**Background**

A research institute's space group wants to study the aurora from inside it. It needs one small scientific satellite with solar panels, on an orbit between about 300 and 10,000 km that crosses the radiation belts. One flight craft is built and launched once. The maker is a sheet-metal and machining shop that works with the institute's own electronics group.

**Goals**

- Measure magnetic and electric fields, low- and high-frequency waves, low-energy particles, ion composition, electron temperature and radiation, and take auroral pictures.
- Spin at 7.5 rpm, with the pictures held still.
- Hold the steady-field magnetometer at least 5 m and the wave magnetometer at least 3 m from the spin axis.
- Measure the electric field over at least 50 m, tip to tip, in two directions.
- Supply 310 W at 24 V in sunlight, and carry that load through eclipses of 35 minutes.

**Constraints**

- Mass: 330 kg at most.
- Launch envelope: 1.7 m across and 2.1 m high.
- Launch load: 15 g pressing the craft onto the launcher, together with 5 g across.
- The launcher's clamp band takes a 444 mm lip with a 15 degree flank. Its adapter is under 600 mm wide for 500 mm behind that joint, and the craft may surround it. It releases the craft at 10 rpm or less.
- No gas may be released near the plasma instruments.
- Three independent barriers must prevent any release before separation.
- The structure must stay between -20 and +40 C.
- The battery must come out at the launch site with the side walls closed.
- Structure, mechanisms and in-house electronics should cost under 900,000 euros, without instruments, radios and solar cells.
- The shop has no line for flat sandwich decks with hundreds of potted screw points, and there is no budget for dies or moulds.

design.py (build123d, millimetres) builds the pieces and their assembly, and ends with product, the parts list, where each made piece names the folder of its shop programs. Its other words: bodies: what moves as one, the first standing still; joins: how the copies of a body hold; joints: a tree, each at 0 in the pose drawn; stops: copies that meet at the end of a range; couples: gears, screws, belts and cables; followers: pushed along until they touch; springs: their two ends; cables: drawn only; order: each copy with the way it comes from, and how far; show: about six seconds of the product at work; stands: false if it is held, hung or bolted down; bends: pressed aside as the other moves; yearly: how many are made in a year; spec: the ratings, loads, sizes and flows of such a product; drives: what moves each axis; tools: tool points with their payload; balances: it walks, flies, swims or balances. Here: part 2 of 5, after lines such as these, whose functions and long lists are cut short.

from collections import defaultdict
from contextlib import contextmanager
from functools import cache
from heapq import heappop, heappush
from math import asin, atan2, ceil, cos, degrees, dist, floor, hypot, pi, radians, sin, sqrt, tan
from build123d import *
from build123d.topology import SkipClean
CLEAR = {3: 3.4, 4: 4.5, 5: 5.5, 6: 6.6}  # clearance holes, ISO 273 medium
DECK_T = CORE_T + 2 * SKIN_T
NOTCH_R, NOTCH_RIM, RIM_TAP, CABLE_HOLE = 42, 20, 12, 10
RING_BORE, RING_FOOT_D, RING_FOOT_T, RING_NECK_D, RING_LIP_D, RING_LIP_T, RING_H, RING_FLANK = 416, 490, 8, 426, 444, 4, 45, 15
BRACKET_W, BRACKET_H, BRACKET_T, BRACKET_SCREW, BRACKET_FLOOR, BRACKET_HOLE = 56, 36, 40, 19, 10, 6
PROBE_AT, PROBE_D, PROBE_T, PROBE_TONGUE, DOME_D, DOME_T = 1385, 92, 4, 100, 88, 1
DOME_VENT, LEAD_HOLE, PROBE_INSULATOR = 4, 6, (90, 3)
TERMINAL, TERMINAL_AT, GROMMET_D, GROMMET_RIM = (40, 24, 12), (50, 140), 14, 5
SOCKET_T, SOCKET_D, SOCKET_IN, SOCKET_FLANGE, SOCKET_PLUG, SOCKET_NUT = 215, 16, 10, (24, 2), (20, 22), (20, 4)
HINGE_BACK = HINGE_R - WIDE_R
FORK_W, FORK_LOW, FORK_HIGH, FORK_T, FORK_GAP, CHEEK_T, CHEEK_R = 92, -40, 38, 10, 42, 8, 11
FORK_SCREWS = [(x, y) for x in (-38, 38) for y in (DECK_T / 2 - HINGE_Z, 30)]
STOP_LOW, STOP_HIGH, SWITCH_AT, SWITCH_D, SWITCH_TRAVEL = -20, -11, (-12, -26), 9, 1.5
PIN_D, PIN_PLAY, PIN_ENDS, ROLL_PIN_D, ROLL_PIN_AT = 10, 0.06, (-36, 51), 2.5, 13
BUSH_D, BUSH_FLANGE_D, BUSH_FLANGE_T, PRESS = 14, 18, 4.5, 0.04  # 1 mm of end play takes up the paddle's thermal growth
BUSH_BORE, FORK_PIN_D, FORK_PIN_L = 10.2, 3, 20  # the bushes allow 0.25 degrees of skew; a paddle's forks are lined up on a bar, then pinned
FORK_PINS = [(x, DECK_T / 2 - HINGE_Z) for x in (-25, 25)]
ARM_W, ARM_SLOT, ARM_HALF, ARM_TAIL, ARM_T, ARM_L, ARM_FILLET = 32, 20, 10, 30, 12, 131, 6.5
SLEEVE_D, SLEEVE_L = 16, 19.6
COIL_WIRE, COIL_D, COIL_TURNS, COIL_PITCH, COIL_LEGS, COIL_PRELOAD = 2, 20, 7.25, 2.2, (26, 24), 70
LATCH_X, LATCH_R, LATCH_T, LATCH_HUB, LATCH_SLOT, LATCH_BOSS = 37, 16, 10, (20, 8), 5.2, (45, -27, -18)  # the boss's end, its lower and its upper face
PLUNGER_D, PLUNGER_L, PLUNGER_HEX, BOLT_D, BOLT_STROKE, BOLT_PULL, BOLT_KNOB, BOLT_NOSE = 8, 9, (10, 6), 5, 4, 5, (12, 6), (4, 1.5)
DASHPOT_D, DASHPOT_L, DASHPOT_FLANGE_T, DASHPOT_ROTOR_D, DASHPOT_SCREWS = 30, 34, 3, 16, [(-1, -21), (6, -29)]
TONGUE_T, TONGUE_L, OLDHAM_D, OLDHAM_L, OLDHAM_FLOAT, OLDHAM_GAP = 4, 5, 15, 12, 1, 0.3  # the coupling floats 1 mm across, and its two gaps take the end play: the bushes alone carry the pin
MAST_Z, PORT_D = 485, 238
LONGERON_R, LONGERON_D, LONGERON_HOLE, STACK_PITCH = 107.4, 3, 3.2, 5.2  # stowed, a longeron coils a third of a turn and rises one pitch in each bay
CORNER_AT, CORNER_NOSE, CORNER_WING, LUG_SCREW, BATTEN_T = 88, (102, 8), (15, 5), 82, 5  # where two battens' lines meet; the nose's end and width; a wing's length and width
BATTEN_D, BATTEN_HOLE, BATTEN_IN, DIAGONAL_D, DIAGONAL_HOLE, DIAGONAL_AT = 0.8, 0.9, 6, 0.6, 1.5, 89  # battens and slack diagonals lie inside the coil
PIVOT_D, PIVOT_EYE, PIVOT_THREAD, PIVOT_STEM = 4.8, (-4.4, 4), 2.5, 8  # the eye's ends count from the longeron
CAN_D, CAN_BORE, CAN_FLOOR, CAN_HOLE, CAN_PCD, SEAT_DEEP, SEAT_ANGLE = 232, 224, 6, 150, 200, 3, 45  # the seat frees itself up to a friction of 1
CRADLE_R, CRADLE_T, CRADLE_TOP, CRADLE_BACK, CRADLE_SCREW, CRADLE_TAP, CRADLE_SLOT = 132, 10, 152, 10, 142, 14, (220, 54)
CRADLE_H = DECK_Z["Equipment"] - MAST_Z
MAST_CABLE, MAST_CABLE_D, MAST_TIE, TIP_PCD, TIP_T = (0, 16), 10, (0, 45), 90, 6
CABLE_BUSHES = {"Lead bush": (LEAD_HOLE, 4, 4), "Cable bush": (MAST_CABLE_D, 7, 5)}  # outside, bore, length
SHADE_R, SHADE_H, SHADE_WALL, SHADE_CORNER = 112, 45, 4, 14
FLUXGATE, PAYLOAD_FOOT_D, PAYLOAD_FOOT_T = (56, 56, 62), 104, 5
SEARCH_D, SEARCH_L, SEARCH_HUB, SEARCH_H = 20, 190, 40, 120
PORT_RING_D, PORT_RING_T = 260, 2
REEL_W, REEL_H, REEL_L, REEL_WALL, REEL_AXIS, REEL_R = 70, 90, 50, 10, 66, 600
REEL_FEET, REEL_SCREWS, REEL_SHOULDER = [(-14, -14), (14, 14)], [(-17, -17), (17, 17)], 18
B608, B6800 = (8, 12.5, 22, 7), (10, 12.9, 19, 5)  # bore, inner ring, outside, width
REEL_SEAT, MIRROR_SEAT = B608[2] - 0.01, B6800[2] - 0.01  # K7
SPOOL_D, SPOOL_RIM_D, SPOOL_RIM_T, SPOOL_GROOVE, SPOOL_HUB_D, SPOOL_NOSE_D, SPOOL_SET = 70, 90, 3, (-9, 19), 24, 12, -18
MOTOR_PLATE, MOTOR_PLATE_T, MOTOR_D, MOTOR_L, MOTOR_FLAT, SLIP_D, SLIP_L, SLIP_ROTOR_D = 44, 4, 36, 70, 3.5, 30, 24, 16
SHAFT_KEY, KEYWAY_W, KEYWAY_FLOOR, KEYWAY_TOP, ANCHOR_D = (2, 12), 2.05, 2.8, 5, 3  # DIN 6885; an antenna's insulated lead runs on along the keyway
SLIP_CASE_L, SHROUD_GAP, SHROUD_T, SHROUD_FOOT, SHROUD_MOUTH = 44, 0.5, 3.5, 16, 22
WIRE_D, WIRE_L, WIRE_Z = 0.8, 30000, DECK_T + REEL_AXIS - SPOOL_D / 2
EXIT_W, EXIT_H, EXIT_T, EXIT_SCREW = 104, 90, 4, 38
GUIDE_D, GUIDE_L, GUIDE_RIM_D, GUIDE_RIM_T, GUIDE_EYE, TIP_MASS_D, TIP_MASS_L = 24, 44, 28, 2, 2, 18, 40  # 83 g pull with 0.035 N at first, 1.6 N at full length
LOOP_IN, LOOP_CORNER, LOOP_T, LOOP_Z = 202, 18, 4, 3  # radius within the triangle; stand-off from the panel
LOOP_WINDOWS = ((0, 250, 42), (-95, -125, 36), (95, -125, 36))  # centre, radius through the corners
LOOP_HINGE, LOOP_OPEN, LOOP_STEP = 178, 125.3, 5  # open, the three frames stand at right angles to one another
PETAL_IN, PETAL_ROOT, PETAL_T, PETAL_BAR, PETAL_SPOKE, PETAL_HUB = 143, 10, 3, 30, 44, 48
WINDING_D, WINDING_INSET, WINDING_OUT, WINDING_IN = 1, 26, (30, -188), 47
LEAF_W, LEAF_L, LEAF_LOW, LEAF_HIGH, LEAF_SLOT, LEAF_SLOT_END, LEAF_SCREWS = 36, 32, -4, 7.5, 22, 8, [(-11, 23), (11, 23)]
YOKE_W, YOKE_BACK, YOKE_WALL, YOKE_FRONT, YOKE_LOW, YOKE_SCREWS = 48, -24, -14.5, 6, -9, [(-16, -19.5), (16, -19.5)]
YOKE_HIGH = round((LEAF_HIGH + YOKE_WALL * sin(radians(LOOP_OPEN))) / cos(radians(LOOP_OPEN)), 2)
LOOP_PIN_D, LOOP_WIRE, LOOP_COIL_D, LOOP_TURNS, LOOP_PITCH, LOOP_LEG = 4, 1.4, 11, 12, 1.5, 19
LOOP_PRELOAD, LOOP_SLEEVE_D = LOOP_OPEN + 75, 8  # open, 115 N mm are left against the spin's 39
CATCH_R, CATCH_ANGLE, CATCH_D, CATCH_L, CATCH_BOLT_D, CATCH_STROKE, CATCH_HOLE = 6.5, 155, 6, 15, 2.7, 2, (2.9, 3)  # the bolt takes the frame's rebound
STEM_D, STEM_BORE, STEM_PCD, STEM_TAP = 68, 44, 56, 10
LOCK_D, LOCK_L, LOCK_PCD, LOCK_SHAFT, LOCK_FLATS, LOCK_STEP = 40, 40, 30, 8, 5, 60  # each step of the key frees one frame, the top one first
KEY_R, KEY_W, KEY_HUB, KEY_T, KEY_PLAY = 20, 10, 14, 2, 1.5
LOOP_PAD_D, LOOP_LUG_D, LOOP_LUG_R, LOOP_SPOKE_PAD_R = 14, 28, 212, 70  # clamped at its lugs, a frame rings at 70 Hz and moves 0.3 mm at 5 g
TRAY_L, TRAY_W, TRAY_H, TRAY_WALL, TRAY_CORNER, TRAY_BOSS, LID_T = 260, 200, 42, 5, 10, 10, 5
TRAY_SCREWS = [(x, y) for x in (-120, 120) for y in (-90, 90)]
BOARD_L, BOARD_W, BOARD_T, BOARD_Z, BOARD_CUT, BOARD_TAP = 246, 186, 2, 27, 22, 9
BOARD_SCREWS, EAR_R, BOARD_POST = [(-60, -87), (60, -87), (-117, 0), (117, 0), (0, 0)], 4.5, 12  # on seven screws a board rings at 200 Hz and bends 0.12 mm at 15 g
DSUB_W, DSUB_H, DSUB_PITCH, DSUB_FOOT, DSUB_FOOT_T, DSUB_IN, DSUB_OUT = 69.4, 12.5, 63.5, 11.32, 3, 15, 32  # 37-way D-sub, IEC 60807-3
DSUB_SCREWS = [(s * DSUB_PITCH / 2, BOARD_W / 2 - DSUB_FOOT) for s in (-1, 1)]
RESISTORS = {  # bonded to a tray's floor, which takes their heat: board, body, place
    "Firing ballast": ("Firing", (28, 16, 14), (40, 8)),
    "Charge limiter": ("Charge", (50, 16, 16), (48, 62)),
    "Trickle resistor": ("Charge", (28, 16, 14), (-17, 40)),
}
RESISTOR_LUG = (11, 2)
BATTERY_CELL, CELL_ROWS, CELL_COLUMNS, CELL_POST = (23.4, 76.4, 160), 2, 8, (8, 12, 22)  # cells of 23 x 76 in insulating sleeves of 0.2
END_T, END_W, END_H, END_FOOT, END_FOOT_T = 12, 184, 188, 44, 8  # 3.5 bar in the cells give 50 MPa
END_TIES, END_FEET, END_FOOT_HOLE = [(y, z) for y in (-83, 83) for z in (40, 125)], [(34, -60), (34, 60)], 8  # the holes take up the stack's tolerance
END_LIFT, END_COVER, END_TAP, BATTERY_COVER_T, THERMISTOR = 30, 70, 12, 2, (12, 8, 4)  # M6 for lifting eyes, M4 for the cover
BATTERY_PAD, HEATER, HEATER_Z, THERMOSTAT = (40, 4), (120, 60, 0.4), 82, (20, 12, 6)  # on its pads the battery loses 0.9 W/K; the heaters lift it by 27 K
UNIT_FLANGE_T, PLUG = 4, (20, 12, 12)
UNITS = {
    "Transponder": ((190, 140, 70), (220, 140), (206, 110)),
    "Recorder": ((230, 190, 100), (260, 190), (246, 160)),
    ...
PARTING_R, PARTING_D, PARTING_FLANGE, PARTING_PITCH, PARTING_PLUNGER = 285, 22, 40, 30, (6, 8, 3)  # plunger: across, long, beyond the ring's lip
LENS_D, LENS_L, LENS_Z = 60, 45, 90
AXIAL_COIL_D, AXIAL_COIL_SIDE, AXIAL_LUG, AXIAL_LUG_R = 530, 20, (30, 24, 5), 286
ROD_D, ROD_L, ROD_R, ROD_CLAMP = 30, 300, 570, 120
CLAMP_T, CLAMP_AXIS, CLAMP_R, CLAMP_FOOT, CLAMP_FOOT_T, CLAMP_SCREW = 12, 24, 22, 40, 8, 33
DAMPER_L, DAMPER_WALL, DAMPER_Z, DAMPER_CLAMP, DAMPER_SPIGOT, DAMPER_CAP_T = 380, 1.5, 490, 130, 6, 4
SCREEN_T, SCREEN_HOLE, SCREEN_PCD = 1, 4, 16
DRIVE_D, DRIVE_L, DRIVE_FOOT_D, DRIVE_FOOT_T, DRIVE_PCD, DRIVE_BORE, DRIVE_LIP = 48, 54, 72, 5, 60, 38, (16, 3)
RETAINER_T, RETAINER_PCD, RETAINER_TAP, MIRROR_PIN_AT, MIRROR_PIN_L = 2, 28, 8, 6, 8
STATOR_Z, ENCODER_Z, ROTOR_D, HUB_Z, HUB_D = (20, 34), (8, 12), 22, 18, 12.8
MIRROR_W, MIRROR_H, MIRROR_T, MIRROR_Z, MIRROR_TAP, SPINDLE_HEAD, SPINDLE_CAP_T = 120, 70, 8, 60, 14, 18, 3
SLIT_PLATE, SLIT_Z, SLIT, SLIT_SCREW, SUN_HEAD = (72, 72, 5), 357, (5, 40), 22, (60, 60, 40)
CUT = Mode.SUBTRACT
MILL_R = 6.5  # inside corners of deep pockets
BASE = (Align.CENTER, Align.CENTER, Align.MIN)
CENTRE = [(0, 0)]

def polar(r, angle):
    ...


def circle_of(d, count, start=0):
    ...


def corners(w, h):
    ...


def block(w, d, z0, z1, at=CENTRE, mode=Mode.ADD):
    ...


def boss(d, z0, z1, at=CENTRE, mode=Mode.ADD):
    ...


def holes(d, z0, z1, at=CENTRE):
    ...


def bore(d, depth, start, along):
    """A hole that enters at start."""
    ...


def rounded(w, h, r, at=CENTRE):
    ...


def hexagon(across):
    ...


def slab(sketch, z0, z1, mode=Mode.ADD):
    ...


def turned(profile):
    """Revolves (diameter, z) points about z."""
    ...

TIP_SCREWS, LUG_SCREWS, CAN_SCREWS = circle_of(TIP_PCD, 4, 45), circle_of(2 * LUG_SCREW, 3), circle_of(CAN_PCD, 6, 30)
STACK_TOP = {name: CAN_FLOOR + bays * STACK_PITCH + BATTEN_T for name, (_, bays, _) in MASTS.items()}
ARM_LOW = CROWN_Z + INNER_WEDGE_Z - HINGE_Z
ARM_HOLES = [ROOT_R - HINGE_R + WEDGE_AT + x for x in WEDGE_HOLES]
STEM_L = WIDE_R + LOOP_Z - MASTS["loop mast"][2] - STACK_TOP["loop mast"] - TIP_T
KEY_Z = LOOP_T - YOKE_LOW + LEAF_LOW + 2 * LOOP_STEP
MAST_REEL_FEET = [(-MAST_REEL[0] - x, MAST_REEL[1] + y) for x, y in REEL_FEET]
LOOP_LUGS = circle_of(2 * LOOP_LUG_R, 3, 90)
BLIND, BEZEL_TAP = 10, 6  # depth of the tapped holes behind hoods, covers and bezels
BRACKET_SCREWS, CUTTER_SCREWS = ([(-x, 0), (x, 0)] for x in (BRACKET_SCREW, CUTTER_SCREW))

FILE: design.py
def make_probe_dome():  # the electrode: its black nickel conducts. The pole is at z = 0, the rim above it
    with BuildPart() as p:
        with Locations((0, 0, DOME_D / 2 - DOME_T)):
            Sphere(DOME_D / 2)
            Sphere(DOME_D / 2 - DOME_T, mode=CUT)
        block(DOME_D, DOME_D, DOME_D / 2 - DOME_T, DOME_D, mode=CUT)
        holes(DOME_VENT, -DOME_T, DOME_T)
    return p.part


def make_terminal_block():
    with BuildPart() as p:
        block(*TERMINAL[:2], 0, TERMINAL[2])
    return p.part


def make_grommet(outside, inside):
    with BuildPart() as p:
        boss(outside, -DECK_T, 0)
        boss(outside + GROMMET_RIM, 0, 2)
        holes(inside, -DECK_T, 2)
    return p.part


def make_panel_socket():  # socket and mated plug as one
    with BuildPart() as p:
        boss(SOCKET_D, -SOCKET_IN, 0)
        boss(SOCKET_FLANGE[0], 0, SOCKET_FLANGE[1])
        boss(SOCKET_PLUG[0], 0, SOCKET_PLUG[1])
    return p.part


def make_socket_nut():
    with BuildPart() as p:
        slab(hexagon(SOCKET_NUT[0]), 0, SOCKET_NUT[1])
        holes(SOCKET_D, 0, SOCKET_NUT[1])
    return p.part


def make_cable_bush(kind):
    outside, inside, length = CABLE_BUSHES[kind]
    with BuildPart() as p:
        boss(outside, -length, 0)
        boss(outside + 2, 0, 1)
        holes(inside, -length, 1)
    return p.part


# ---------------------------------------------------------------- paddle hinges
CHEEK_OUT = FORK_GAP / 2 + CHEEK_T


def make_hinge_fork():  # the cheek on +x runs on into the boss of the latch
    top, (end, low, high), inner = FORK_T - HINGE_BACK, LATCH_BOSS, FORK_GAP / 2
    with BuildSketch() as cheek:
        Polygon((inner, low), (end, low), (end, high), (CHEEK_OUT, high), (CHEEK_OUT, CHEEK_R), (inner, CHEEK_R), align=None)
        fillet(cheek.vertices().sort_by_distance((CHEEK_OUT, high, 0))[0], MILL_R)
    with BuildSketch() as stop:  # the arm's tails land on the bar between the cheeks
        Polygon((-CHEEK_OUT, STOP_LOW), (inner, STOP_LOW), (inner, low), (CHEEK_OUT, low), (CHEEK_OUT, CHEEK_R), (-CHEEK_OUT, CHEEK_R), align=None)
        fillet(stop.vertices().sort_by_distance((inner, STOP_LOW, 0))[0], MILL_R)
        with Locations((0, STOP_HIGH + FORK_GAP / 2)):
            RectangleRounded(FORK_GAP, FORK_GAP, MILL_R, mode=CUT)
    with BuildPart() as p:
        slab(rounded(FORK_W, FORK_HIGH - FORK_LOW, 5, [(0, (FORK_HIGH + FORK_LOW) / 2)]), -HINGE_BACK, top)
        slab(stop.sketch, top, -ARM_HALF)
        slab(cheek.sketch, top, CHEEK_R)
        block(CHEEK_T, 2 * CHEEK_R, -ARM_HALF, CHEEK_R, [(CHEEK_T / 2 - CHEEK_OUT, 0)])
        bore(BUSH_D, FORK_W, (-FORK_W / 2, 0, 0), (1, 0, 0))
        bore(PLUNGER_D, high - low + MILL_R / 2, (LATCH_X, low, 0), (0, 1, 0))
        for y, z in DASHPOT_SCREWS:
            bore(3, CHEEK_T, (-CHEEK_OUT, y, z), (1, 0, 0))
        holes(CLEAR[5], -HINGE_BACK, top, FORK_SCREWS)
        holes(FORK_PIN_D, -HINGE_BACK, top, FORK_PINS)
        holes(5, -HINGE_BACK, top, [SWITCH_AT])
    return p.part


def make_hinge_arm():
    top = ARM_LOW + ARM_T
    with BuildPart() as p:
        with BuildSketch(Plane.YZ) as s:
            Polygon((-ARM_TAIL, -ARM_HALF), (top, -ARM_HALF), (top, ARM_L), (ARM_LOW, ARM_L), (ARM_LOW, ARM_HALF), (-ARM_TAIL, ARM_HALF), align=None)
            fillet(s.vertices().sort_by_distance((ARM_LOW, ARM_HALF, 0))[0], ARM_FILLET)
            fillet(s.vertices().sort_by_distance((top, -ARM_HALF, 0))[0], ARM_HALF)
            Circle(PIN_D / 2, mode=CUT)
        extrude(amount=ARM_W / 2, both=True)
        block(ARM_SLOT, 4 * ARM_TAIL, -ARM_HALF, (COIL_D + COIL_WIRE) / 2, mode=CUT)
        holes(ROLL_PIN_D, -ARM_HALF, ARM_HALF, [(ROLL_PIN_AT, 0)])
        for z in ARM_HOLES:
            bore(5, ARM_T, (0, ARM_LOW, z), (0, 1, 0))
    return p.part


BUSH = [(BUSH_FLANGE_D, 0), (BUSH_FLANGE_D, BUSH_FLANGE_T), (BUSH_D + PRESS, BUSH_FLANGE_T), (BUSH_D + PRESS, BUSH_FLANGE_T + CHEEK_T - 0.6), (BUSH_D - 0.6, BUSH_FLANGE_T + CHEEK_T)]


def make_hinge_bush():
    with BuildPart() as p:
        turned([(BUSH_BORE, 0), *BUSH, (BUSH_BORE, BUSH[-1][1])])
    return p.part


def chamfered(d, z0, z1, c=0.5):
    return [(d - 2 * c, z0), (d, z0 + c), (d, z1 - c), (d - 2 * c, z1)]


HINGE_PIN = chamfered(PIN_D - PIN_PLAY, *PIN_ENDS)
LATCH_HUB_X = LATCH_X + LATCH_T / 2
LATCH_PIN_AT = LATCH_HUB_X + LATCH_HUB[1] / 2
OLDHAM_Z = PIN_ENDS[0] + TONGUE_L - OLDHAM_GAP - OLDHAM_L  # its face toward the damper
DASHPOT_ROTOR, DASHPOT_NECK = (4 - CHEEK_OUT - DASHPOT_L, OLDHAM_Z - 3), 11
LATCH_WHEEL = [(2 * LATCH_R, LATCH_X - LATCH_T / 2), (2 * LATCH_R, LATCH_HUB_X), (LATCH_HUB[0], LATCH_HUB_X), (LATCH_HUB[0], LATCH_HUB_X + LATCH_HUB[1])]


def make_hinge_pin():  # pinned to the arm and to the latch wheel; its tongue turns the damper
    with BuildPart() as p:
        turned([(0, PIN_ENDS[0]), *HINGE_PIN, (0, PIN_ENDS[1])])
        for z in (ROLL_PIN_AT, LATCH_PIN_AT):
            bore(ROLL_PIN_D, PIN_D, (0, -PIN_D / 2, z), (0, 1, 0))
        block(PIN_D, PIN_D, PIN_ENDS[0], PIN_ENDS[0] + TONGUE_L, [(s * (TONGUE_T + PIN_D) / 2, 0) for s in (-1, 1)], CUT)
    return p.part


def make_latch_wheel():  # the bolt rides on its rim, and drops into the slot when the arm is on its stop; the slot is open to the end play
    with BuildPart() as p:
        turned([(PIN_D, LATCH_WHEEL[0][1]), *LATCH_WHEEL, (PIN_D, LATCH_WHEEL[-1][1])])
        block(2 * (BOLT_STROKE + 1), LATCH_SLOT, LATCH_WHEEL[0][1], LATCH_HUB_X, [(-LATCH_R, 0)], CUT)
        bore(ROLL_PIN_D, LATCH_HUB[0], (0, -LATCH_HUB[0] / 2, LATCH_PIN_AT), (0, 1, 0))
    return p.part


def make_latch_plunger():
    with BuildPart() as p:
        boss(PLUNGER_D, -PLUNGER_L, 0)
        slab(hexagon(PLUNGER_HEX[0]), 0, PLUNGER_HEX[1])
        holes(BOLT_D + 0.05, -PLUNGER_L, PLUNGER_HEX[1])
    return p.part


def make_latch_bolt():  # its knob frees the paddle for folding on the ground
    with BuildPart() as p:
        tip = LATCH_BOSS[1] + LATCH_R - BOLT_STROKE
        turned([(0, tip), (BOLT_NOSE[0], tip), (BOLT_D, tip + BOLT_NOSE[1]), (BOLT_D, PLUNGER_HEX[1]), (0, PLUNGER_HEX[1])])
        boss(BOLT_KNOB[0], PLUNGER_HEX[1], PLUNGER_HEX[1] + BOLT_KNOB[1])
    return p.part


def make_hinge_damper():
    with BuildPart() as p:
        boss(DASHPOT_D, -CHEEK_OUT - DASHPOT_L, -CHEEK_OUT)
        reach = 4 - min(z for _, z in DASHPOT_SCREWS)
        slab(rounded(2 * CHEEK_R, reach, 3, [(0, -reach / 2)]), -CHEEK_OUT - DASHPOT_FLANGE_T, -CHEEK_OUT)
        holes(DASHPOT_ROTOR_D + 0.1, DASHPOT_ROTOR[0] - 0.05, DASHPOT_ROTOR[1] + 0.05)
        holes(DASHPOT_NECK + 0.1, DASHPOT_ROTOR[1], OLDHAM_Z)
        holes(OLDHAM_D + 2 * OLDHAM_FLOAT, OLDHAM_Z - OLDHAM_FLOAT, -CHEEK_OUT)
        holes(CLEAR[3], -CHEEK_OUT - DASHPOT_FLANGE_T, -CHEEK_OUT, DASHPOT_SCREWS)
    return p.part


def make_hinge_damper_rotor():
    with BuildPart() as p:
        boss(DASHPOT_ROTOR_D, *DASHPOT_ROTOR)
        boss(DASHPOT_NECK, DASHPOT_ROTOR[1], OLDHAM_Z - OLDHAM_GAP)
        block(PIN_D, TONGUE_T, DASHPOT_ROTOR[1], OLDHAM_Z - OLDHAM_GAP + TONGUE_L)
    return p.part


def make_oldham_disc():  # the pin's tongue and the rotor's slide in its crossed slots
    with BuildPart() as p:
        boss(OLDHAM_D, 0, OLDHAM_L)
        block(OLDHAM_D, TONGUE_T + 0.05, 0, TONGUE_L, mode=CUT)
        block(TONGUE_T + 0.05, OLDHAM_D, OLDHAM_L - TONGUE_L, OLDHAM_L, mode=CUT)
    return p.part


def make_spring_sleeve():
    with BuildPart() as p:
        boss(SLEEVE_D, -SLEEVE_L / 2, SLEEVE_L / 2)
        holes(PIN_D + 0.2, -SLEEVE_L / 2, SLEEVE_L / 2)
    return p.part


def spring_legs(d, turns, pitch, lengths, start):
    """Tip, heading and length of the two legs of a coil that winds about -x, from the angle start (from y toward z)."""
    legs = []
    for s, angle, length in ((1, start, lengths[0]), (-1, start - 360 * turns, lengths[1])):
        heading = Vector(0, *polar(-1, angle + s * 90))
        legs.append((Vector(s * turns * pitch / 2, *polar(d / 2, angle)) - heading * length, heading, length))
    return legs


def torsion_spring(wire, d, width, legs):
    with BuildPart() as p:
        with BuildSketch(Plane.YZ):
            Circle((d + wire) / 2)
            Circle((d - wire) / 2, mode=CUT)
        extrude(amount=(width + wire) / 2, both=True)
        for tip, heading, length in legs:
            with Locations(Plane(tip, z_dir=heading)):
                Cylinder(0.49 * wire, length, align=BASE)
    return p.part


HINGE_LEGS = spring_legs(COIL_D, COIL_TURNS, COIL_PITCH, COIL_LEGS, 180)
LOOP_LEGS = spring_legs(LOOP_COIL_D, LOOP_TURNS, LOOP_PITCH, (LOOP_LEG, LOOP_LEG), 90)


def make_hinge_spring():
    return torsion_spring(COIL_WIRE, COIL_D, COIL_TURNS * COIL_PITCH, HINGE_LEGS)


SWITCH_TOP = HINGE_BACK - FORK_T - ARM_HALF


def make_open_switch():
    with BuildPart() as p:
        boss(5, 1 - FORK_T, 0)
        boss(SWITCH_D, 0, SWITCH_TOP - 3)
        holes(3.1, SWITCH_TOP - 12, SWITCH_TOP)
    return p.part


def make_switch_plunger():  # pressed in by the open paddle's arm
    with BuildPart() as p:
        boss(3, SWITCH_TOP - 11, SWITCH_TOP)
    return p.part


# ---------------------------------------------------------------- masts
def seat(depth):
    """The diameter of the cone that seats a mast's tip, so far above its foot."""
    return CAN_BORE + 2 * depth * tan(radians(SEAT_ANGLE))


def canister_bore(name):
    return [(seat(SEAT_DEEP), STACK_TOP[name] + SEAT_DEEP), (CAN_BORE, STACK_TOP[name]), (CAN_BORE, CAN_FLOOR), (CAN_HOLE, CAN_FLOOR)]


def canister(name):
    with BuildPart() as p:
        turned([(CAN_HOLE, 0), (CAN_D, 0), (CAN_D, STACK_TOP[name] + SEAT_DEEP), *canister_bore(name)])
        holes(4, 0, CAN_FLOOR, CAN_SCREWS)
        holes(CLEAR[3], 0, CAN_FLOOR, LUG_SCREWS)
    return p.part


def make_long_mast_canister():
    return canister("long mast")


def make_short_mast_canister():
    return canister("short mast")


def make_loop_mast_canister():
    return canister("loop mast")


def cradle_plate():
    with BuildSketch() as s:
        Circle(CRADLE_R)
        Polygon((-CRADLE_R, 0), (CRADLE_R, 0), (CRADLE_TOP, CRADLE_H), (-CRADLE_TOP, CRADLE_H), align=None)
        with Locations((0, (CRADLE_H + CAN_D / 2) / 2)):
            SlotOverall(*CRADLE_SLOT, mode=CUT)
    slab(s.sketch, -CRADLE_T, 0)
    for x in (-CRADLE_SCREW, CRADLE_SCREW):
        bore(5, CRADLE_TAP, (x, CRADLE_H, -CRADLE_T / 2), (0, -1, 0))


MAST_TIE_SCREWS = [(MAST_TIE[0] + x, MAST_TIE[1] + y) for x, y in BRACKET_SCREWS]
MAST_TIP_TAPS = [*TIP_SCREWS, *CENTRE, MAST_TIE]  # sensor, lanyard, tie rod


def make_mast_base():
    with BuildPart() as p:
        cradle_plate()
        holes(CLEAR[3], -CRADLE_T, 0, LUG_SCREWS + CENTRE)
        holes(CLEAR[4], -CRADLE_T, 0, CAN_SCREWS)
        holes(MAST_CABLE_D, -CRADLE_T, 0, [MAST_CABLE])
        holes(5, -CRADLE_T, 0, MAST_REEL_FEET)
        holes(BRACKET_HOLE, -CRADLE_T, 0, [MAST_TIE])
        holes(4, -CRADLE_T, 0, MAST_TIE_SCREWS)
    return p.part


def make_mast_cradle():
    with BuildPart() as p:
        cradle_plate()
        holes(CAN_D + 0.3, -CRADLE_T, 0)
    return p.part


PIVOT_SEAT = (CORNER_NOSE[0], 0, BATTEN_T / 2), (-1, 0, 0)
PIVOT = [(PIVOT_THREAD, PIVOT_EYE[0] - PIVOT_STEM), (PIVOT_THREAD, PIVOT_EYE[0]), (PIVOT_D, PIVOT_EYE[0]), (PIVOT_D, PIVOT_EYE[1])]
WINGS = [Plane(Vector(CORNER_AT, 0, BATTEN_T / 2) + Vector(polar(CORNER_WING[0], a)), x_dir=(*polar(1, a - s * 90), 0), z_dir=(*polar(-1, a), 0)) for s, a in ((1, 150), (-1, 210))]
DIAGONAL_ENTRY = (DIAGONAL_AT, -CORNER_NOSE[1] / 2, BATTEN_T / 2), (0, 1, 0)
BATTEN_L = round(CORNER_AT * sqrt(3) - 2 * (CORNER_WING[0] - BATTEN_IN) - 1)


def make_batten_corner():  # takes two battens, a pivot and the diagonals; the first and the last three are screwed to canister and tip
    (end, wide), half = CORNER_NOSE, CORNER_WING[1] / 2
    neck = CORNER_AT + half / sin(radians(30)) - wide / 2 / tan(radians(30))
    side = [(end, wide / 2), (neck, wide / 2), *[tuple(WINGS[0].from_local_coords((s * half, 0)))[:2] for s in (1, -1)]]
    with BuildPart() as p:
        with BuildSketch():
            Polygon(*side, *[(x, -y) for x, y in reversed(side)], align=None)
        extrude(amount=BATTEN_T)
        holes(3, 0, BATTEN_T, [(LUG_SCREW, 0)])
        bore(PIVOT_THREAD, PIVOT_STEM, *PIVOT_SEAT)
        bore(DIAGONAL_HOLE, wide, *DIAGONAL_ENTRY)
        for wing in WINGS:
            bore(BATTEN_HOLE, BATTEN_IN, wing.origin, wing.z_dir)
    return p.part


def make_batten():  # it buckles at 2.8 N, and its ends close by 11 mm (21 in an end bay; 1.7 % strain) while its bay untwists
    with BuildPart() as p:
        Cylinder(BATTEN_D / 2, BATTEN_L)
    return p.part


def make_longeron_pivot():  # the longeron is bonded in its eye; it swivels a quarter turn in its dry-lubricated thread as the mast erects
    with BuildPart() as p:
        turned([(0, PIVOT[0][1]), *PIVOT, (0, PIVOT_EYE[1])])
        bore(LONGERON_HOLE, PIVOT_D, (-PIVOT_D / 2, 0, 0), (1, 0, 0))
    return p.part


TIP = [(seat(0), 0), (seat(SEAT_DEEP), SEAT_DEEP), (seat(SEAT_DEEP), TIP_T)]


def make_mast_tip():  # 2.5 kN in the tie rod hold its PTFE-coated cone in the hard-anodised seat with 100 N m; the loop antenna pulls with 50 at launch
    with BuildPart() as p:
        turned([(0, 0), *TIP, (0, TIP_T)])
        holes(CLEAR[3], 0, TIP_T, LUG_SCREWS)
        holes(MAST_CABLE_D, 0, TIP_T, [MAST_CABLE])
        holes(4, 0, TIP_T, MAST_TIP_TAPS)
    return p.part


def make_sensor_shade():
    with BuildPart() as p:
        for wall, z0, mode in ((0, 0, Mode.ADD), (SHADE_WALL, SHADE_WALL, CUT)):
            with BuildSketch(Plane.XY.offset(z0)) as s:
                RegularPolygon(SHADE_R - wall / cos(radians(30)), 6)
                fillet(s.vertices(), SHADE_CORNER + SHADE_WALL - wall)
            extrude(amount=SHADE_H - z0, mode=mode)
        holes(CLEAR[4], 0, SHADE_WALL, TIP_SCREWS)
        holes(CLEAR[6], 0, SHADE_WALL, LUG_SCREWS)
        holes(MAST_CABLE_D, 0, SHADE_WALL, [MAST_CABLE])
    return p.part


def payload_foot():
    boss(PAYLOAD_FOOT_D, 0, PAYLOAD_FOOT_T)
    holes(CLEAR[4], 0, PAYLOAD_FOOT_T, TIP_SCREWS)


def make_fluxgate():  # its foot is the insulating pad
    with BuildPart() as p:
        payload_foot()
        slab(rounded(*FLUXGATE[:2], 8), PAYLOAD_FOOT_T, FLUXGATE[2] - 20)
        with GridLocations(FLUXGATE[0] / 2, 0, 2, 1):
            block(FLUXGATE[0] / 3, FLUXGATE[1] - 16, PAYLOAD_FOOT_T, FLUXGATE[2])
    return p.part


def make_search_coils():
    with BuildPart() as p:
        payload_foot()
        block(SEARCH_HUB, SEARCH_HUB, PAYLOAD_FOOT_T, 2 * SEARCH_HUB)
        boss(SEARCH_D, SEARCH_HUB, SEARCH_H)
        for k in (0, 1):
            with Locations(Plane((0, 0, SEARCH_HUB + k * (SEARCH_D + 2)), z_dir=(*polar(1, 90 * k), 0))):
                Cylinder(SEARCH_D / 2, SEARCH_L)
    return p.part


def make_port_ring():
    with BuildPart() as p:
        boss(PORT_RING_D, 0, PORT_RING_T)
        holes(PORT_D, 0, PORT_RING_T)
    return p.part


# ---------------------------------------------------------------- reels: parts on the spool's axis have it along z, from the frame's middle
REEL_IN = REEL_W / 2 - REEL_WALL
REEL_SECTION = [(z, s * x) for s in (1, -1) for z, x in [(0, REEL_W / 2), (REEL_H, REEL_W / 2), (REEL_H, REEL_IN), (REEL_WALL, REEL_IN)][::s]]


def make_reel_frame():
    with BuildPart() as p:
        with BuildSketch(Plane.ZX):
            Polygon(*REEL_SECTION, align=None)
        extrude(amount=REEL_L / 2, both=True)
        bore(REEL_SEAT, REEL_W / 2 + REEL_IN + B608[3], (-REEL_W / 2, 0, REEL_AXIS), (1, 0, 0))
        bore(REEL_SHOULDER, REEL_W, (-REEL_W / 2, 0, REEL_AXIS), (1, 0, 0))
        for y, z in REEL_SCREWS:
            bore(4, REEL_W, (-REEL_W / 2, y, REEL_AXIS + z), (1, 0, 0))
        holes(CLEAR[5], 0, REEL_WALL, REEL_FEET)
    return p.part


SPOOL_Z = (0.5 - REEL_IN, SPOOL_GROOVE[0] - SPOOL_RIM_T, *SPOOL_GROOVE, SPOOL_GROOVE[1] + SPOOL_RIM_T, REEL_IN)


def make_spool():
    steps = (SPOOL_HUB_D, SPOOL_RIM_D, SPOOL_D, SPOOL_RIM_D, SPOOL_NOSE_D)
    with BuildPart() as p:
        turned([(B608[0], SPOOL_Z[0]), *[(d, z) for k, d in enumerate(steps) for z in SPOOL_Z[k:k + 2]], (B608[0], SPOOL_Z[-1])])
        bore(4, SPOOL_HUB_D / 2, (0, SPOOL_HUB_D / 2, SPOOL_SET), (0, -1, 0))
        block(KEYWAY_TOP, KEYWAY_W, SPOOL_Z[0], SPOOL_Z[-1], [(KEYWAY_TOP / 2, 0)], CUT)
        bore(ANCHOR_D, SPOOL_D / 2, (SPOOL_D / 2, 0, sum(SPOOL_GROOVE) / 2), (-1, 0, 0))
    return p.part


def make_antenna_spool():  # of acetal, and its shroud and the guide of laminate: the bare wire touches no metal
    return make_spool()


def make_spool_shroud():  # keeps slack turns from jumping the spool's rims; the wire leaves by its mouth
    bore_r, foot = SPOOL_RIM_D / 2 + SHROUD_GAP, REEL_AXIS - REEL_WALL
    with BuildSketch() as s:
        Circle(bore_r + SHROUD_T)
        with Locations((0, -foot / 2)):
            Rectangle(SHROUD_FOOT, foot)
        fillet([v for v in s.vertices() if abs(v.X) < SHROUD_FOOT and 1 - foot < v.Y < 0], 4.5)
        Circle(bore_r, mode=CUT)
        with PolarLocations(bore_r, 1, -45):
            Rectangle(SHROUD_MOUTH, SHROUD_MOUTH, mode=CUT)
    with BuildPart() as p:
        slab(s.sketch, SPOOL_Z[1], SPOOL_Z[4])
    return p.part


def make_reel_motor():
    face = -REEL_W / 2
    with BuildPart() as p:
        slab(rounded(MOTOR_PLATE, MOTOR_PLATE, 4), face - MOTOR_PLATE_T, face)
        boss(MOTOR_D, face - MOTOR_PLATE_T - MOTOR_L, face)
        boss(B608[2] - 0.05, face, face + 3)
        holes(B608[0] + 0.1, face - 20, face + 3)
        holes(CLEAR[4], face - MOTOR_PLATE_T, face, REEL_SCREWS)
    return p.part


def make_reel_motor_shaft():
    with BuildPart() as p:
        boss(B608[0] - 0.01, -REEL_W / 2 - 19.9, REEL_W / 2 + SLIP_L - 6)
        for z0, z1 in ((SPOOL_SET - 5, SPOOL_SET + 5), (REEL_W / 2, REEL_W / 2 + SLIP_L)):
            block(B608[0], 2, z0, z1, [(0, MOTOR_FLAT + 1)], CUT)
        block(2, SHAFT_KEY[0], SPOOL_SET - SHAFT_KEY[1] / 2, REEL_W / 2 + SLIP_L, [(KEYWAY_FLOOR + 1, 0)], CUT)
    return p.part


def make_shaft_key():
    with BuildPart() as p:
        block(SHAFT_KEY[0], SHAFT_KEY[0], SPOOL_SET - SHAFT_KEY[1] / 2, SPOOL_SET + SHAFT_KEY[1] / 2, [(KEYWAY_FLOOR + SHAFT_KEY[0] / 2, 0)])
    return p.part

def make_slip_ring():
    face = REEL_W / 2
    with BuildPart() as p:
        slab(rounded(MOTOR_PLATE, MOTOR_PLATE, 4), face, face + MOTOR_PLATE_T)
        boss(SLIP_D, face, face + SLIP_CASE_L)
        holes(SLIP_ROTOR_D + 0.2, face, face + SLIP_L - 3.9)
        holes(CLEAR[4], face, face + MOTOR_PLATE_T, REEL_SCREWS)
    return p.part


def make_slip_ring_rotor():
    with BuildPart() as p:
        boss(SLIP_ROTOR_D, REEL_W / 2 + 0.5, REEL_W / 2 + SLIP_L - 4)
        holes(B608[0] + 0.02, REEL_W / 2, REEL_W / 2 + SLIP_L - 6)
        block(B608[0], 1, REEL_W / 2 + 0.5, REEL_W / 2 + SLIP_L - 6, [(0, MOTOR_FLAT + 0.53)])
    return p.part


def make_bearing_ring(size, outer):
    bore_d, inner_d, outside, width = size
    with BuildPart() as p:
        boss(outside if outer else inner_d, 0, width)
        holes(inner_d + 0.1 if outer else bore_d, 0, width)
    return p.part


EXIT_SCREWS = [(x, DECK_T / 2 - WIRE_Z) for x in (-EXIT_SCREW, EXIT_SCREW)]


def make_wire_exit_plate():
    with BuildPart() as p:
        slab(rounded(EXIT_W, EXIT_H, 3), 0, EXIT_T)
        holes(GUIDE_D, 0, EXIT_T)
        holes(CLEAR[4], 0, EXIT_T, EXIT_SCREWS)
    return p.part


GUIDE = [(GUIDE_D - 1, -GUIDE_L), (GUIDE_D - 0.06, 1 - GUIDE_L), (GUIDE_D - 0.06, 0), (GUIDE_RIM_D, 0), (GUIDE_RIM_D, GUIDE_RIM_T)]
TIP_MASS = chamfered(TIP_MASS_D - 0.3, 0, TIP_MASS_L, 1)


def make_wire_guide():
    with BuildPart() as p:
        turned([(GUIDE_EYE, -GUIDE_L), *GUIDE, (GUIDE_EYE, GUIDE_RIM_T)])
        holes(TIP_MASS_D, GUIDE_RIM_T - TIP_MASS_L, GUIDE_RIM_T)
    return p.part


def make_tip_mass():  # the wire's core is knotted and potted in it
    with BuildPart() as p:
        turned([(0, 0), *TIP_MASS, (0, TIP_MASS_L)])
        holes(GUIDE_EYE, 0, TIP_MASS_L / 2)
    return p.part


# ---------------------------------------------------------------- loop antenna
STEM_SCREWS, LOCK_SCREWS = circle_of(STEM_PCD, 3, 90), circle_of(LOCK_PCD, 2)
YOKE_HOLES = [tuple(Vector(x, y - LOOP_HINGE).rotate(Axis.Z, 120 * k))[:2] for k in range(3) for x, y in YOKE_SCREWS]
PETAL_HOLES, HEAD_ROOM = [(x, y - LOOP_HINGE) for x, y in LEAF_SCREWS], 9
WINDING_HOLES = [tuple(Vector(WINDING_OUT).rotate(Axis.Z, 120 * k))[:2] for k in range(3)]
STEM_WIRE_HOLES = [((*polar(STEM_D / 2, a), STEM_L - WINDING_IN), (*polar(-1, a), 0)) for a in (270, 30, 150)]


def make_loop_stem():
    with BuildPart() as p:
        payload_foot()
        boss(STEM_D, 0, STEM_L)
        holes(STEM_BORE, 0, STEM_L)
        holes(4, STEM_L - STEM_TAP, STEM_L, STEM_SCREWS)
        for start, along in STEM_WIRE_HOLES:
            bore(LEAD_HOLE, STEM_D / 4, start, along)
    return p.part


def make_loop_base():
    with BuildPart() as p:
        with BuildSketch() as s:
            RegularPolygon(2 * LOOP_IN, 3, rotation=90)
            fillet(s.vertices(), LOOP_CORNER)
            for k in range(3):
                for x, y, r in LOOP_WINDOWS:
                    with Locations(Rot(0, 0, 120 * k) * Pos(x, y)):
                        RegularPolygon(r, 3, rotation=90 if x == 0 else 270, mode=CUT)
        extrude(amount=LOOP_T)
        holes(LOCK_SHAFT + 1, 0, LOOP_T)
        holes(CLEAR[4], 0, LOOP_T, STEM_SCREWS)
        holes(CLEAR[3], 0, LOOP_T, LOCK_SCREWS)
        holes(3, 0, LOOP_T, YOKE_HOLES)
        holes(LEAD_HOLE, 0, LOOP_T, WINDING_HOLES)
    return p.part


def key_outline(play):
    with BuildSketch() as s:
        Circle(KEY_HUB / 2 + play)
        Rectangle(2 * (KEY_R + play), KEY_W + 2 * play)
    return s.sketch


def triangle(inset):
    side, low = PETAL_IN - inset, PETAL_ROOT - LOOP_HINGE + inset
    half = (side - low / 2) / cos(radians(30))
    return (-half, low), (half, low), (0, 2 * side)


def make_loop_frame():  # of laminate: metal would be a shorted turn
    with BuildPart() as p:
        with BuildSketch() as s:
            Polygon(*triangle(0), align=None)
            Polygon(*triangle(PETAL_BAR), align=None, mode=CUT)
            fillet(s.vertices(), 6)
            Circle(PETAL_HUB)
            with PolarLocations(PETAL_IN / 2, 3, 270):
                Rectangle(PETAL_IN, PETAL_SPOKE)
            with Locations(*LOOP_LUGS):
                Circle(LOOP_LUG_D / 2)
            fillet([v for v in s.vertices() if any(abs(hypot(v.X - x, v.Y - y) - LOOP_LUG_D / 2) < 0.01 for x, y in LOOP_LUGS)], 2)
            add(key_outline(KEY_PLAY), mode=CUT)
        extrude(amount=PETAL_T)
        holes(CLEAR[3], 0, PETAL_T, PETAL_HOLES)
        holes(HEAD_ROOM, 0, PETAL_T, STEM_SCREWS)
    return p.part


LOOP_PADS = LOOP_LUGS + circle_of(2 * LOOP_SPOKE_PAD_R, 3, 30)


def make_loop_pad():  # fills the gap under a frame, so that no winding is touched
    with BuildPart() as p:
        boss(LOOP_PAD_D, 0, LOOP_STEP - PETAL_T)
    return p.part


CATCH_AT, CATCH_HOLE_AT = polar(CATCH_R, CATCH_ANGLE), polar(CATCH_R, CATCH_ANGLE - LOOP_OPEN)  # in the yoke, in the leaf


def make_loop_leaf():  # its heel is rounded about the pin, and carries the catch's bolt through the swing
    with BuildPart() as p:
        block(LEAF_W, LEAF_L + LEAF_HIGH, LEAF_LOW, LEAF_HIGH, [(0, (LEAF_L - LEAF_HIGH) / 2)])
        fillet(p.edges().filter_by(Axis.X).sort_by_distance((0, -LEAF_HIGH, LEAF_HIGH))[0], LEAF_HIGH)
        slab(rounded(LEAF_SLOT, 4 * LEAF_SLOT_END, 3.2, [(0, -LEAF_SLOT_END)]), LEAF_LOW, LEAF_HIGH, CUT)
        bore(LOOP_PIN_D + 0.1, LEAF_W, (-LEAF_W / 2, 0, 0), (1, 0, 0))
        bore(LOOP_WIRE + 0.2, LOOP_LEG + 1, (LOOP_LEGS[1][0].X, 0, LOOP_COIL_D / 2), (0, 1, 0))
        bore(*CATCH_HOLE, (-LEAF_W / 2, *CATCH_HOLE_AT), (1, 0, 0))
        holes(3, LEAF_LOW, LEAF_HIGH, LEAF_SCREWS)
    return p.part


YOKE_GAP, YOKE_RELIEF = LEAF_W + 0.4, 5
YOKE_CORNERS = [(s * (YOKE_GAP / 2 - 1), YOKE_WALL + 1) for s in (-1, 1)]


def make_loop_yoke():  # the leaf stops on the top edge of its back wall
    with BuildPart() as p:
        block(YOKE_W, YOKE_FRONT - YOKE_BACK, YOKE_LOW, YOKE_HIGH, [(0, (YOKE_FRONT + YOKE_BACK) / 2)])
        block(YOKE_GAP, 2 * (YOKE_FRONT - YOKE_WALL), YOKE_LOW, YOKE_HIGH, [(0, YOKE_FRONT)], CUT)
        holes(YOKE_RELIEF, YOKE_LOW, YOKE_HIGH, YOKE_CORNERS)
        bore(LOOP_PIN_D - 0.02, YOKE_W, (-YOKE_W / 2, 0, 0), (1, 0, 0))
        bore(LOOP_WIRE + 0.2, LOOP_LEG + 1, (LOOP_LEGS[0][0].X, 0, LOOP_COIL_D / 2), (0, -1, 0))
        bore(CATCH_D, YOKE_W / 2, (-YOKE_W / 2, *CATCH_AT), (1, 0, 0))
        holes(CLEAR[3], YOKE_LOW, YOKE_HIGH, YOKE_SCREWS)
    return p.part


def make_loop_shim():
    with BuildPart() as p:
        slab(rounded(YOKE_W, YOKE_WALL - YOKE_BACK, 1, [(0, (YOKE_WALL + YOKE_BACK) / 2)]), 0, LOOP_STEP)
        holes(CLEAR[3], 0, LOOP_STEP, YOKE_SCREWS)
    return p.part


def make_loop_spring():
    return torsion_spring(LOOP_WIRE, LOOP_COIL_D, LOOP_TURNS * LOOP_PITCH, LOOP_LEGS)


def make_loop_sleeve():
    with BuildPart() as p:
        boss(LOOP_SLEEVE_D, -SLEEVE_L / 2, SLEEVE_L / 2)
        holes(LOOP_PIN_D + 0.2, -SLEEVE_L / 2, SLEEVE_L / 2)
    return p.part


def make_loop_catch():  # its bolt rides on the leaf's side, and drops into the hole there when the frame is open
    with BuildPart() as p:
        boss(CATCH_D, 0, CATCH_L)
        holes(CATCH_BOLT_D + 0.05, 0, CATCH_L - 3)
        socket(CATCH_D / 2, CATCH_L - 2, CATCH_L)
    return p.part


def make_loop_catch_bolt():
    with BuildPart() as p:
        boss(CATCH_BOLT_D, (LEAF_W - YOKE_GAP) / 2, CATCH_L - 3.5)
    return p.part


def make_lock_actuator():
    with BuildPart() as p:
        boss(LOCK_D, -LOCK_L, 0)
        holes(LOCK_SHAFT + 0.1, -LOCK_L / 2, 0)
        holes(3, -BLIND, 0, LOCK_SCREWS)
    return p.part


def make_lock_shaft():
    with BuildPart() as p:
        boss(LOCK_SHAFT, 0.1 - LOCK_L / 2, KEY_Z + KEY_T - 0.2)
        block(LOCK_SHAFT, LOCK_SHAFT, KEY_Z, KEY_Z + KEY_T, [(s * (LOCK_SHAFT + LOCK_FLATS) / 2, 0) for s in (-1, 1)], CUT)
        holes(3, KEY_Z + KEY_T - BLIND, KEY_Z + KEY_T)
    return p.part


def make_lock_key():
    with BuildPart() as p:
        slab(key_outline(0), 0, KEY_T)
        block(LOCK_FLATS + 0.1, LOCK_SHAFT + 0.2, 0, KEY_T, mode=CUT)
    return p.part


# ---------------------------------------------------------------- electronics and power
BOARD_HOLES = BOARD_SCREWS + DSUB_SCREWS


def make_tray():
    inside = (TRAY_L - 2 * TRAY_WALL, TRAY_W - 2 * TRAY_WALL)
    with BuildSketch() as room:
        Rectangle(*inside)
        with Locations(*corners(TRAY_L, TRAY_W)):
            RectangleRounded(4 * TRAY_BOSS, 4 * TRAY_BOSS, TRAY_BOSS - 2, mode=CUT)
        fillet([v for v in room.vertices() if abs(v.X) > inside[0] / 2 - 0.1 or abs(v.Y) > inside[1] / 2 - 0.1], MILL_R)
    with BuildSketch() as well:
        add(room.sketch)
        for x, y in BOARD_HOLES:
            if y:
                with Locations((x, y / abs(y) * inside[1] / 2)):
                    SlotCenterToCenter(inside[1] - 2 * abs(y), 2 * EAR_R, rotation=90, mode=CUT)
            elif x:
                with Locations((x / abs(x) * inside[0] / 2, 0)):
                    SlotCenterToCenter(inside[0] - 2 * abs(x), 2 * EAR_R, mode=CUT)
        fillet([v for v in well.vertices() for k in (0, 1) if abs(tuple(v)[k]) > inside[k] / 2 - 0.1 and abs(tuple(v)[1 - k]) < inside[1 - k] / 3], MILL_R)
        Circle(BOARD_POST / 2, mode=CUT)
    with BuildPart() as p:
        slab(rounded(TRAY_L, TRAY_W, TRAY_CORNER), 0, TRAY_H)
        slab(room.sketch, BOARD_Z, TRAY_H, CUT)
        slab(well.sketch, TRAY_WALL, BOARD_Z, CUT)
        block(DSUB_W + 1, 2 * TRAY_WALL + 2, BOARD_Z + BOARD_T, TRAY_H, [(0, TRAY_W / 2)], CUT)
        holes(CLEAR[5], 0, TRAY_H, TRAY_SCREWS)
        holes(3, BOARD_Z - BOARD_TAP, BOARD_Z, BOARD_HOLES)
    return p.part


def make_tray_lid():
    with BuildPart() as p:
        slab(rounded(TRAY_L, TRAY_W, TRAY_CORNER), 0, LID_T)
        holes(CLEAR[5], 0, LID_T, TRAY_SCREWS)
    return p.part


BOARD_OUTLINE = [(x * u, y * v) for x, y in ((1, -1), (1, 1), (-1, 1), (-1, -1))
                 for u, v in [(BOARD_L / 2, BOARD_W / 2 - BOARD_CUT - 6), (BOARD_L / 2 - BOARD_CUT - 6, BOARD_W / 2)][::x * y]]


def resistor_pads(kind):
    """Where the wires from a resistor's lugs enter its board."""
    _, body, (x, y) = RESISTORS[kind]
    return [(x + s * (body[0] / 2 + RESISTOR_LUG[0] - RESISTOR_LUG[1]), y) for s in (-1, 1)]


def bare_board(wires=()):
    with BuildPart() as p:
        with BuildSketch():
            Polygon(*BOARD_OUTLINE, align=None)
        extrude(amount=BOARD_T)
        holes(3.2, 0, BOARD_T, BOARD_HOLES)
        if wires:
            holes(1.4, 0, BOARD_T, wires)
    return p.part


def make_power_board():
    return bare_board()


def make_drive_board():
    return bare_board()


def make_data_board():
    return bare_board()


def make_firing_board():
    return bare_board(resistor_pads("Firing ballast"))


def make_charge_board():
    return bare_board(resistor_pads("Charge limiter") + resistor_pads("Trickle resistor"))


def make_shunt_board():
    return bare_board()


def make_wave_board():
    return bare_board()


def make_sweep_board():
    return bare_board()


def make_loop_board():
    return bare_board()


def make_probe_board():
    return bare_board()


def make_video_board():
    return bare_board()


def make_telemetry_board():
    return bare_board()


def make_connector():  # from the board's edge; two jackscrews lock the plug. Socket and mated plug as one
    neck, feet = DSUB_PITCH / 2 - 4, [(x, -DSUB_FOOT) for x, _ in DSUB_SCREWS]
    with BuildPart() as p:
        block(DSUB_W, DSUB_IN, 0, DSUB_FOOT_T, [(0, -DSUB_IN / 2)])
        with BuildSketch():
            half = [(neck, -DSUB_IN), (neck, -3), (DSUB_W / 2, -3), (DSUB_W / 2, DSUB_OUT / 2), (neck, DSUB_OUT / 2), (DSUB_H, DSUB_OUT)]
            Polygon(*half, *[(-x, y) for x, y in reversed(half)], align=None)
        extrude(amount=DSUB_H)
        for x, _ in feet:
            with Locations(Plane((x, DSUB_OUT / 2, DSUB_H / 2), z_dir=(0, 1, 0))):
                Cylinder(DSUB_H / 5, DSUB_OUT / 4, align=BASE)
        holes(3.2, 0, DSUB_FOOT_T, feet)
    return p.part


def make_resistor(kind):
    body = RESISTORS[kind][1]
    with BuildPart() as p:
        block(*body[:2], 0, body[2])
        with Locations(Plane((0, 0, body[2] / 2), z_dir=(1, 0, 0))):
            Cylinder(RESISTOR_LUG[1] / 2, body[0] + 2 * RESISTOR_LUG[0])
    return p.part


def make_battery_cell():
    with BuildPart() as p:
        slab(rounded(*BATTERY_CELL[:2], 2), 0, BATTERY_CELL[2])
        boss(CELL_POST[0], 0, BATTERY_CELL[2] + CELL_POST[1], [(0, -CELL_POST[2]), (0, CELL_POST[2])])
    return p.part


END_SECTION = [(0, 0), (0, END_FOOT), (END_FOOT_T, END_FOOT), (END_FOOT_T, END_T), (END_H, END_T), (END_H, 0)]
END_TOP_HOLES = [(END_T / 2, s * y, d) for y, d in ((END_LIFT, 6), (END_COVER, 4)) for s in (-1, 1)]
STACK_L = CELL_COLUMNS * BATTERY_CELL[0]
BATTERY_POLES = [((BATTERY_CELL[0] - STACK_L) / 2, s * (BATTERY_CELL[1] / 2 - CELL_POST[2])) for s in (1, -1)]  # minus, plus
BATTERY_COVER_SCREWS, THERMISTOR_AT = corners(STACK_L + END_T, 2 * END_COVER), (BATTERY_CELL[0] / 2, BATTERY_CELL[1] / 2)


def make_battery_end_plate():
    with BuildPart() as p:
        with BuildSketch(Plane.ZX):
            Polygon(*END_SECTION, align=None)
        extrude(amount=END_W / 2, both=True)
        holes(END_FOOT_HOLE, 0, END_FOOT_T, END_FEET)
        for y, z in END_TIES:
            bore(CLEAR[5], END_T, (0, y, z), (1, 0, 0))
        for x, y, d in END_TOP_HOLES:
            holes(d, END_H - END_TAP, END_H, [(x, y)])
    return p.part


def make_battery_cover():  # keeps tools off the live posts
    with BuildPart() as p:
        slab(rounded(STACK_L + 2 * END_T, END_W, 4), 0, BATTERY_COVER_T)
        holes(CLEAR[4], 0, BATTERY_COVER_T, BATTERY_COVER_SCREWS)
        holes(CABLE_HOLE, 0, BATTERY_COVER_T, [*BATTERY_POLES, THERMISTOR_AT])
        slab(rounded(2 * END_T + 4, END_T + 4, 4, corners(STACK_L + 2 * END_T, 2 * END_LIFT)), 0, BATTERY_COVER_T, CUT)
    return p.part


def make_battery_pad():  # its origin is the screw
    with BuildPart() as p:
        slab(rounded(END_FOOT, BATTERY_PAD[0], 3, [(END_FOOT / 2 - END_FEET[0][0], 0)]), 0, BATTERY_PAD[1])
        holes(CLEAR[5], 0, BATTERY_PAD[1])
    return p.part


def make_battery_heater():
    with BuildPart() as p:
        block(*HEATER[:2], 0, HEATER[2])
        block(*THERMOSTAT[:2], 0, THERMOSTAT[2])
    return p.part


def make_battery_thermistor():
    with BuildPart() as p:
        block(*THERMISTOR[:2], 0, THERMISTOR[2])
    return p.part


PARTING_SCREWS = corners(PARTING_PITCH, PARTING_PITCH)


def make_separation_switch():  # the launcher holds its plunger in, which keeps the supplies of firing boards and wire drive open
    across, length, beyond = PARTING_PLUNGER
    with BuildPart() as p:
        slab(rounded(PARTING_FLANGE, PARTING_FLANGE, 4), 0, UNIT_FLANGE_T)
        boss(PARTING_D, 0, RING_H + beyond - length)
        boss(across, 0, RING_H + beyond)
        holes(CLEAR[4], 0, UNIT_FLANGE_T, PARTING_SCREWS)
    return p.part


def make_unit(kind):
    (w, d, h), flange, pitch = UNITS[kind]
    with BuildPart() as p:
        slab(rounded(*flange, 4), 0, UNIT_FLANGE_T)
        slab(rounded(w, d, 6), UNIT_FLANGE_T, h)
        block(*PLUG[:2], h, h + PLUG[2], [(0, -d / 3)])
        holes(CLEAR[4], 0, UNIT_FLANGE_T, corners(*pitch))
        if kind == "Camera":
            with Locations(Plane((0, d / 2, LENS_Z), z_dir=(0, 1, 0))):
                Cylinder(LENS_D / 2, LENS_L, align=BASE)
    return p.part


SLIT_SCREWS = corners(2 * SLIT_SCREW, 2 * SLIT_SCREW)


def make_slit_sensor():
    with BuildPart() as p:
        slab(rounded(*SUN_HEAD[:2], 4), 0, SUN_HEAD[2])
        holes(4, 0, BLIND, SLIT_SCREWS)
    return p.part


# ---------------------------------------------------------------- attitude hardware
AXIAL_LUGS = circle_of(2 * AXIAL_LUG_R, 4, 45)
CLAMP_SCREWS = [(-CLAMP_SCREW, 0), (CLAMP_SCREW, 0)]
DAMPER_BORE = ROD_D - 2 * DAMPER_WALL


def make_axial_coil():
    with BuildPart() as p:
        boss(AXIAL_COIL_D + AXIAL_COIL_SIDE, 0, AXIAL_COIL_SIDE)
        holes(AXIAL_COIL_D - AXIAL_COIL_SIDE, 0, AXIAL_COIL_SIDE)
        with PolarLocations(AXIAL_LUG_R - 5, 4, 45):
            Box(*AXIAL_LUG, align=BASE)
        holes(CLEAR[5], 0, AXIAL_LUG[2], AXIAL_LUGS)
    return p.part


def make_torque_rod():
    with BuildPart() as p:
        Cylinder(ROD_D / 2, ROD_L)
    return p.part


def make_tube_clamp():
    with BuildPart() as p:
        with BuildSketch(Plane.XZ) as s:
            Rectangle(2 * CLAMP_FOOT, CLAMP_FOOT_T, align=(Align.CENTER, Align.MIN))
            Rectangle(2 * CLAMP_R, CLAMP_AXIS, align=(Align.CENTER, Align.MIN))
            fillet([v for v in s.vertices() if abs(v.Y - CLAMP_FOOT_T) < 0.1 and abs(v.X) < CLAMP_SCREW], 4.5)
            with Locations((0, CLAMP_AXIS)):
                Circle(CLAMP_R)
                Circle(ROD_D / 2 + 0.05, mode=CUT)
        extrude(amount=CLAMP_T / 2, both=True)
        holes(CLEAR[5], 0, CLAMP_FOOT_T, CLAMP_SCREWS)
        holes(4, CLAMP_AXIS, CLAMP_AXIS + CLAMP_R)
    return p.part


def make_damper_tube():
    with BuildPart() as p:
        Cylinder(ROD_D / 2, DAMPER_L)
        Cylinder(DAMPER_BORE / 2, DAMPER_L, mode=CUT)
    return p.part


DAMPER_CAP = [(DAMPER_BORE - 1, -DAMPER_SPIGOT), (DAMPER_BORE - 0.1, 0.5 - DAMPER_SPIGOT), (DAMPER_BORE - 0.1, 0), (ROD_D, 0), (ROD_D, DAMPER_CAP_T)]


def make_damper_cap():  # the tapped hole is the oil's fill port
    with BuildPart() as p:
        turned([(4, -DAMPER_SPIGOT), *DAMPER_CAP, (4, DAMPER_CAP_T)])
    return p.part


def make_damper_screen():
    with BuildPart() as p:
        boss(DAMPER_BORE - 0.1, 0, SCREEN_T)
        holes(SCREEN_HOLE, 0, SCREEN_T, CENTRE + circle_of(SCREEN_PCD, 8))
    return p.part


# ---------------------------------------------------------------- despin mirror
DRIVE_SCREWS, DRIVE_CABLE_Z = circle_of(DRIVE_PCD, 3, 30), (ENCODER_Z[1] + STATOR_Z[0]) / 2
DRIVE_SEAT = DRIVE_L - DRIVE_LIP[1]
DRIVE_ROOM, RETAINER_SCREWS = DRIVE_SEAT - 2 * B6800[3], circle_of(RETAINER_PCD, 3)
DRIVE_BORES = [(DRIVE_BORE, 0), (DRIVE_BORE, DRIVE_ROOM), (MIRROR_SEAT, DRIVE_ROOM), (MIRROR_SEAT, DRIVE_SEAT), (DRIVE_LIP[0], DRIVE_SEAT), (DRIVE_LIP[0], DRIVE_L)]
SPINDLE = [(B6800[0] - 1, ENCODER_Z[0] + 0.3), (B6800[0], ENCODER_Z[0] + 0.8), (B6800[0], DRIVE_SEAT), (HUB_D, DRIVE_SEAT), (HUB_D, DRIVE_L + 1),
           (SPINDLE_HEAD, DRIVE_L + 1), (SPINDLE_HEAD, MIRROR_Z)]


def make_mirror_housing():
    with BuildPart() as p:
        turned([*DRIVE_BORES, (DRIVE_D, DRIVE_L), (DRIVE_D, DRIVE_FOOT_T), (DRIVE_FOOT_D, DRIVE_FOOT_T), (DRIVE_FOOT_D, 0)])
        holes(CLEAR[4], 0, DRIVE_FOOT_T, DRIVE_SCREWS)
        holes(3, DRIVE_ROOM, DRIVE_ROOM + RETAINER_TAP, RETAINER_SCREWS)
        bore(MAST_CABLE_D, DRIVE_D / 2, (0, DRIVE_D / 2, DRIVE_CABLE_Z), (0, -1, 0))
    return p.part


def make_bearing_retainer():  # holds the outer rings against the housing's lip
    with BuildPart() as p:
        boss(DRIVE_BORE - 1, 0, RETAINER_T)
        holes(DRIVE_LIP[0], 0, RETAINER_T)
        holes(CLEAR[3], 0, RETAINER_T, RETAINER_SCREWS)
    return p.part


def make_mirror_spindle():
    with BuildPart() as p:
        turned([(CLEAR[4], SPINDLE[0][1]), *SPINDLE, (CLEAR[4], MIRROR_Z)])
        holes(ROLL_PIN_D, MIRROR_Z - MIRROR_PIN_L / 2, MIRROR_Z, [(MIRROR_PIN_AT, 0)])
    return p.part


def make_spindle_cap():  # clamps encoder disc, rotor and inner rings against the spindle's shoulder
    with BuildPart() as p:
        boss(HUB_D, 0, SPINDLE_CAP_T)
        holes(CLEAR[4], 0, SPINDLE_CAP_T)
    return p.part


def make_mirror():  # it fills the lens up to 54 degrees of incidence
    with BuildPart() as p:
        block(MIRROR_W, MIRROR_T, 0, MIRROR_H)
        holes(4, 0, MIRROR_TAP)
        holes(ROLL_PIN_D, 0, MIRROR_PIN_L / 2 + 1, [(MIRROR_PIN_AT, 0)])
    return p.part
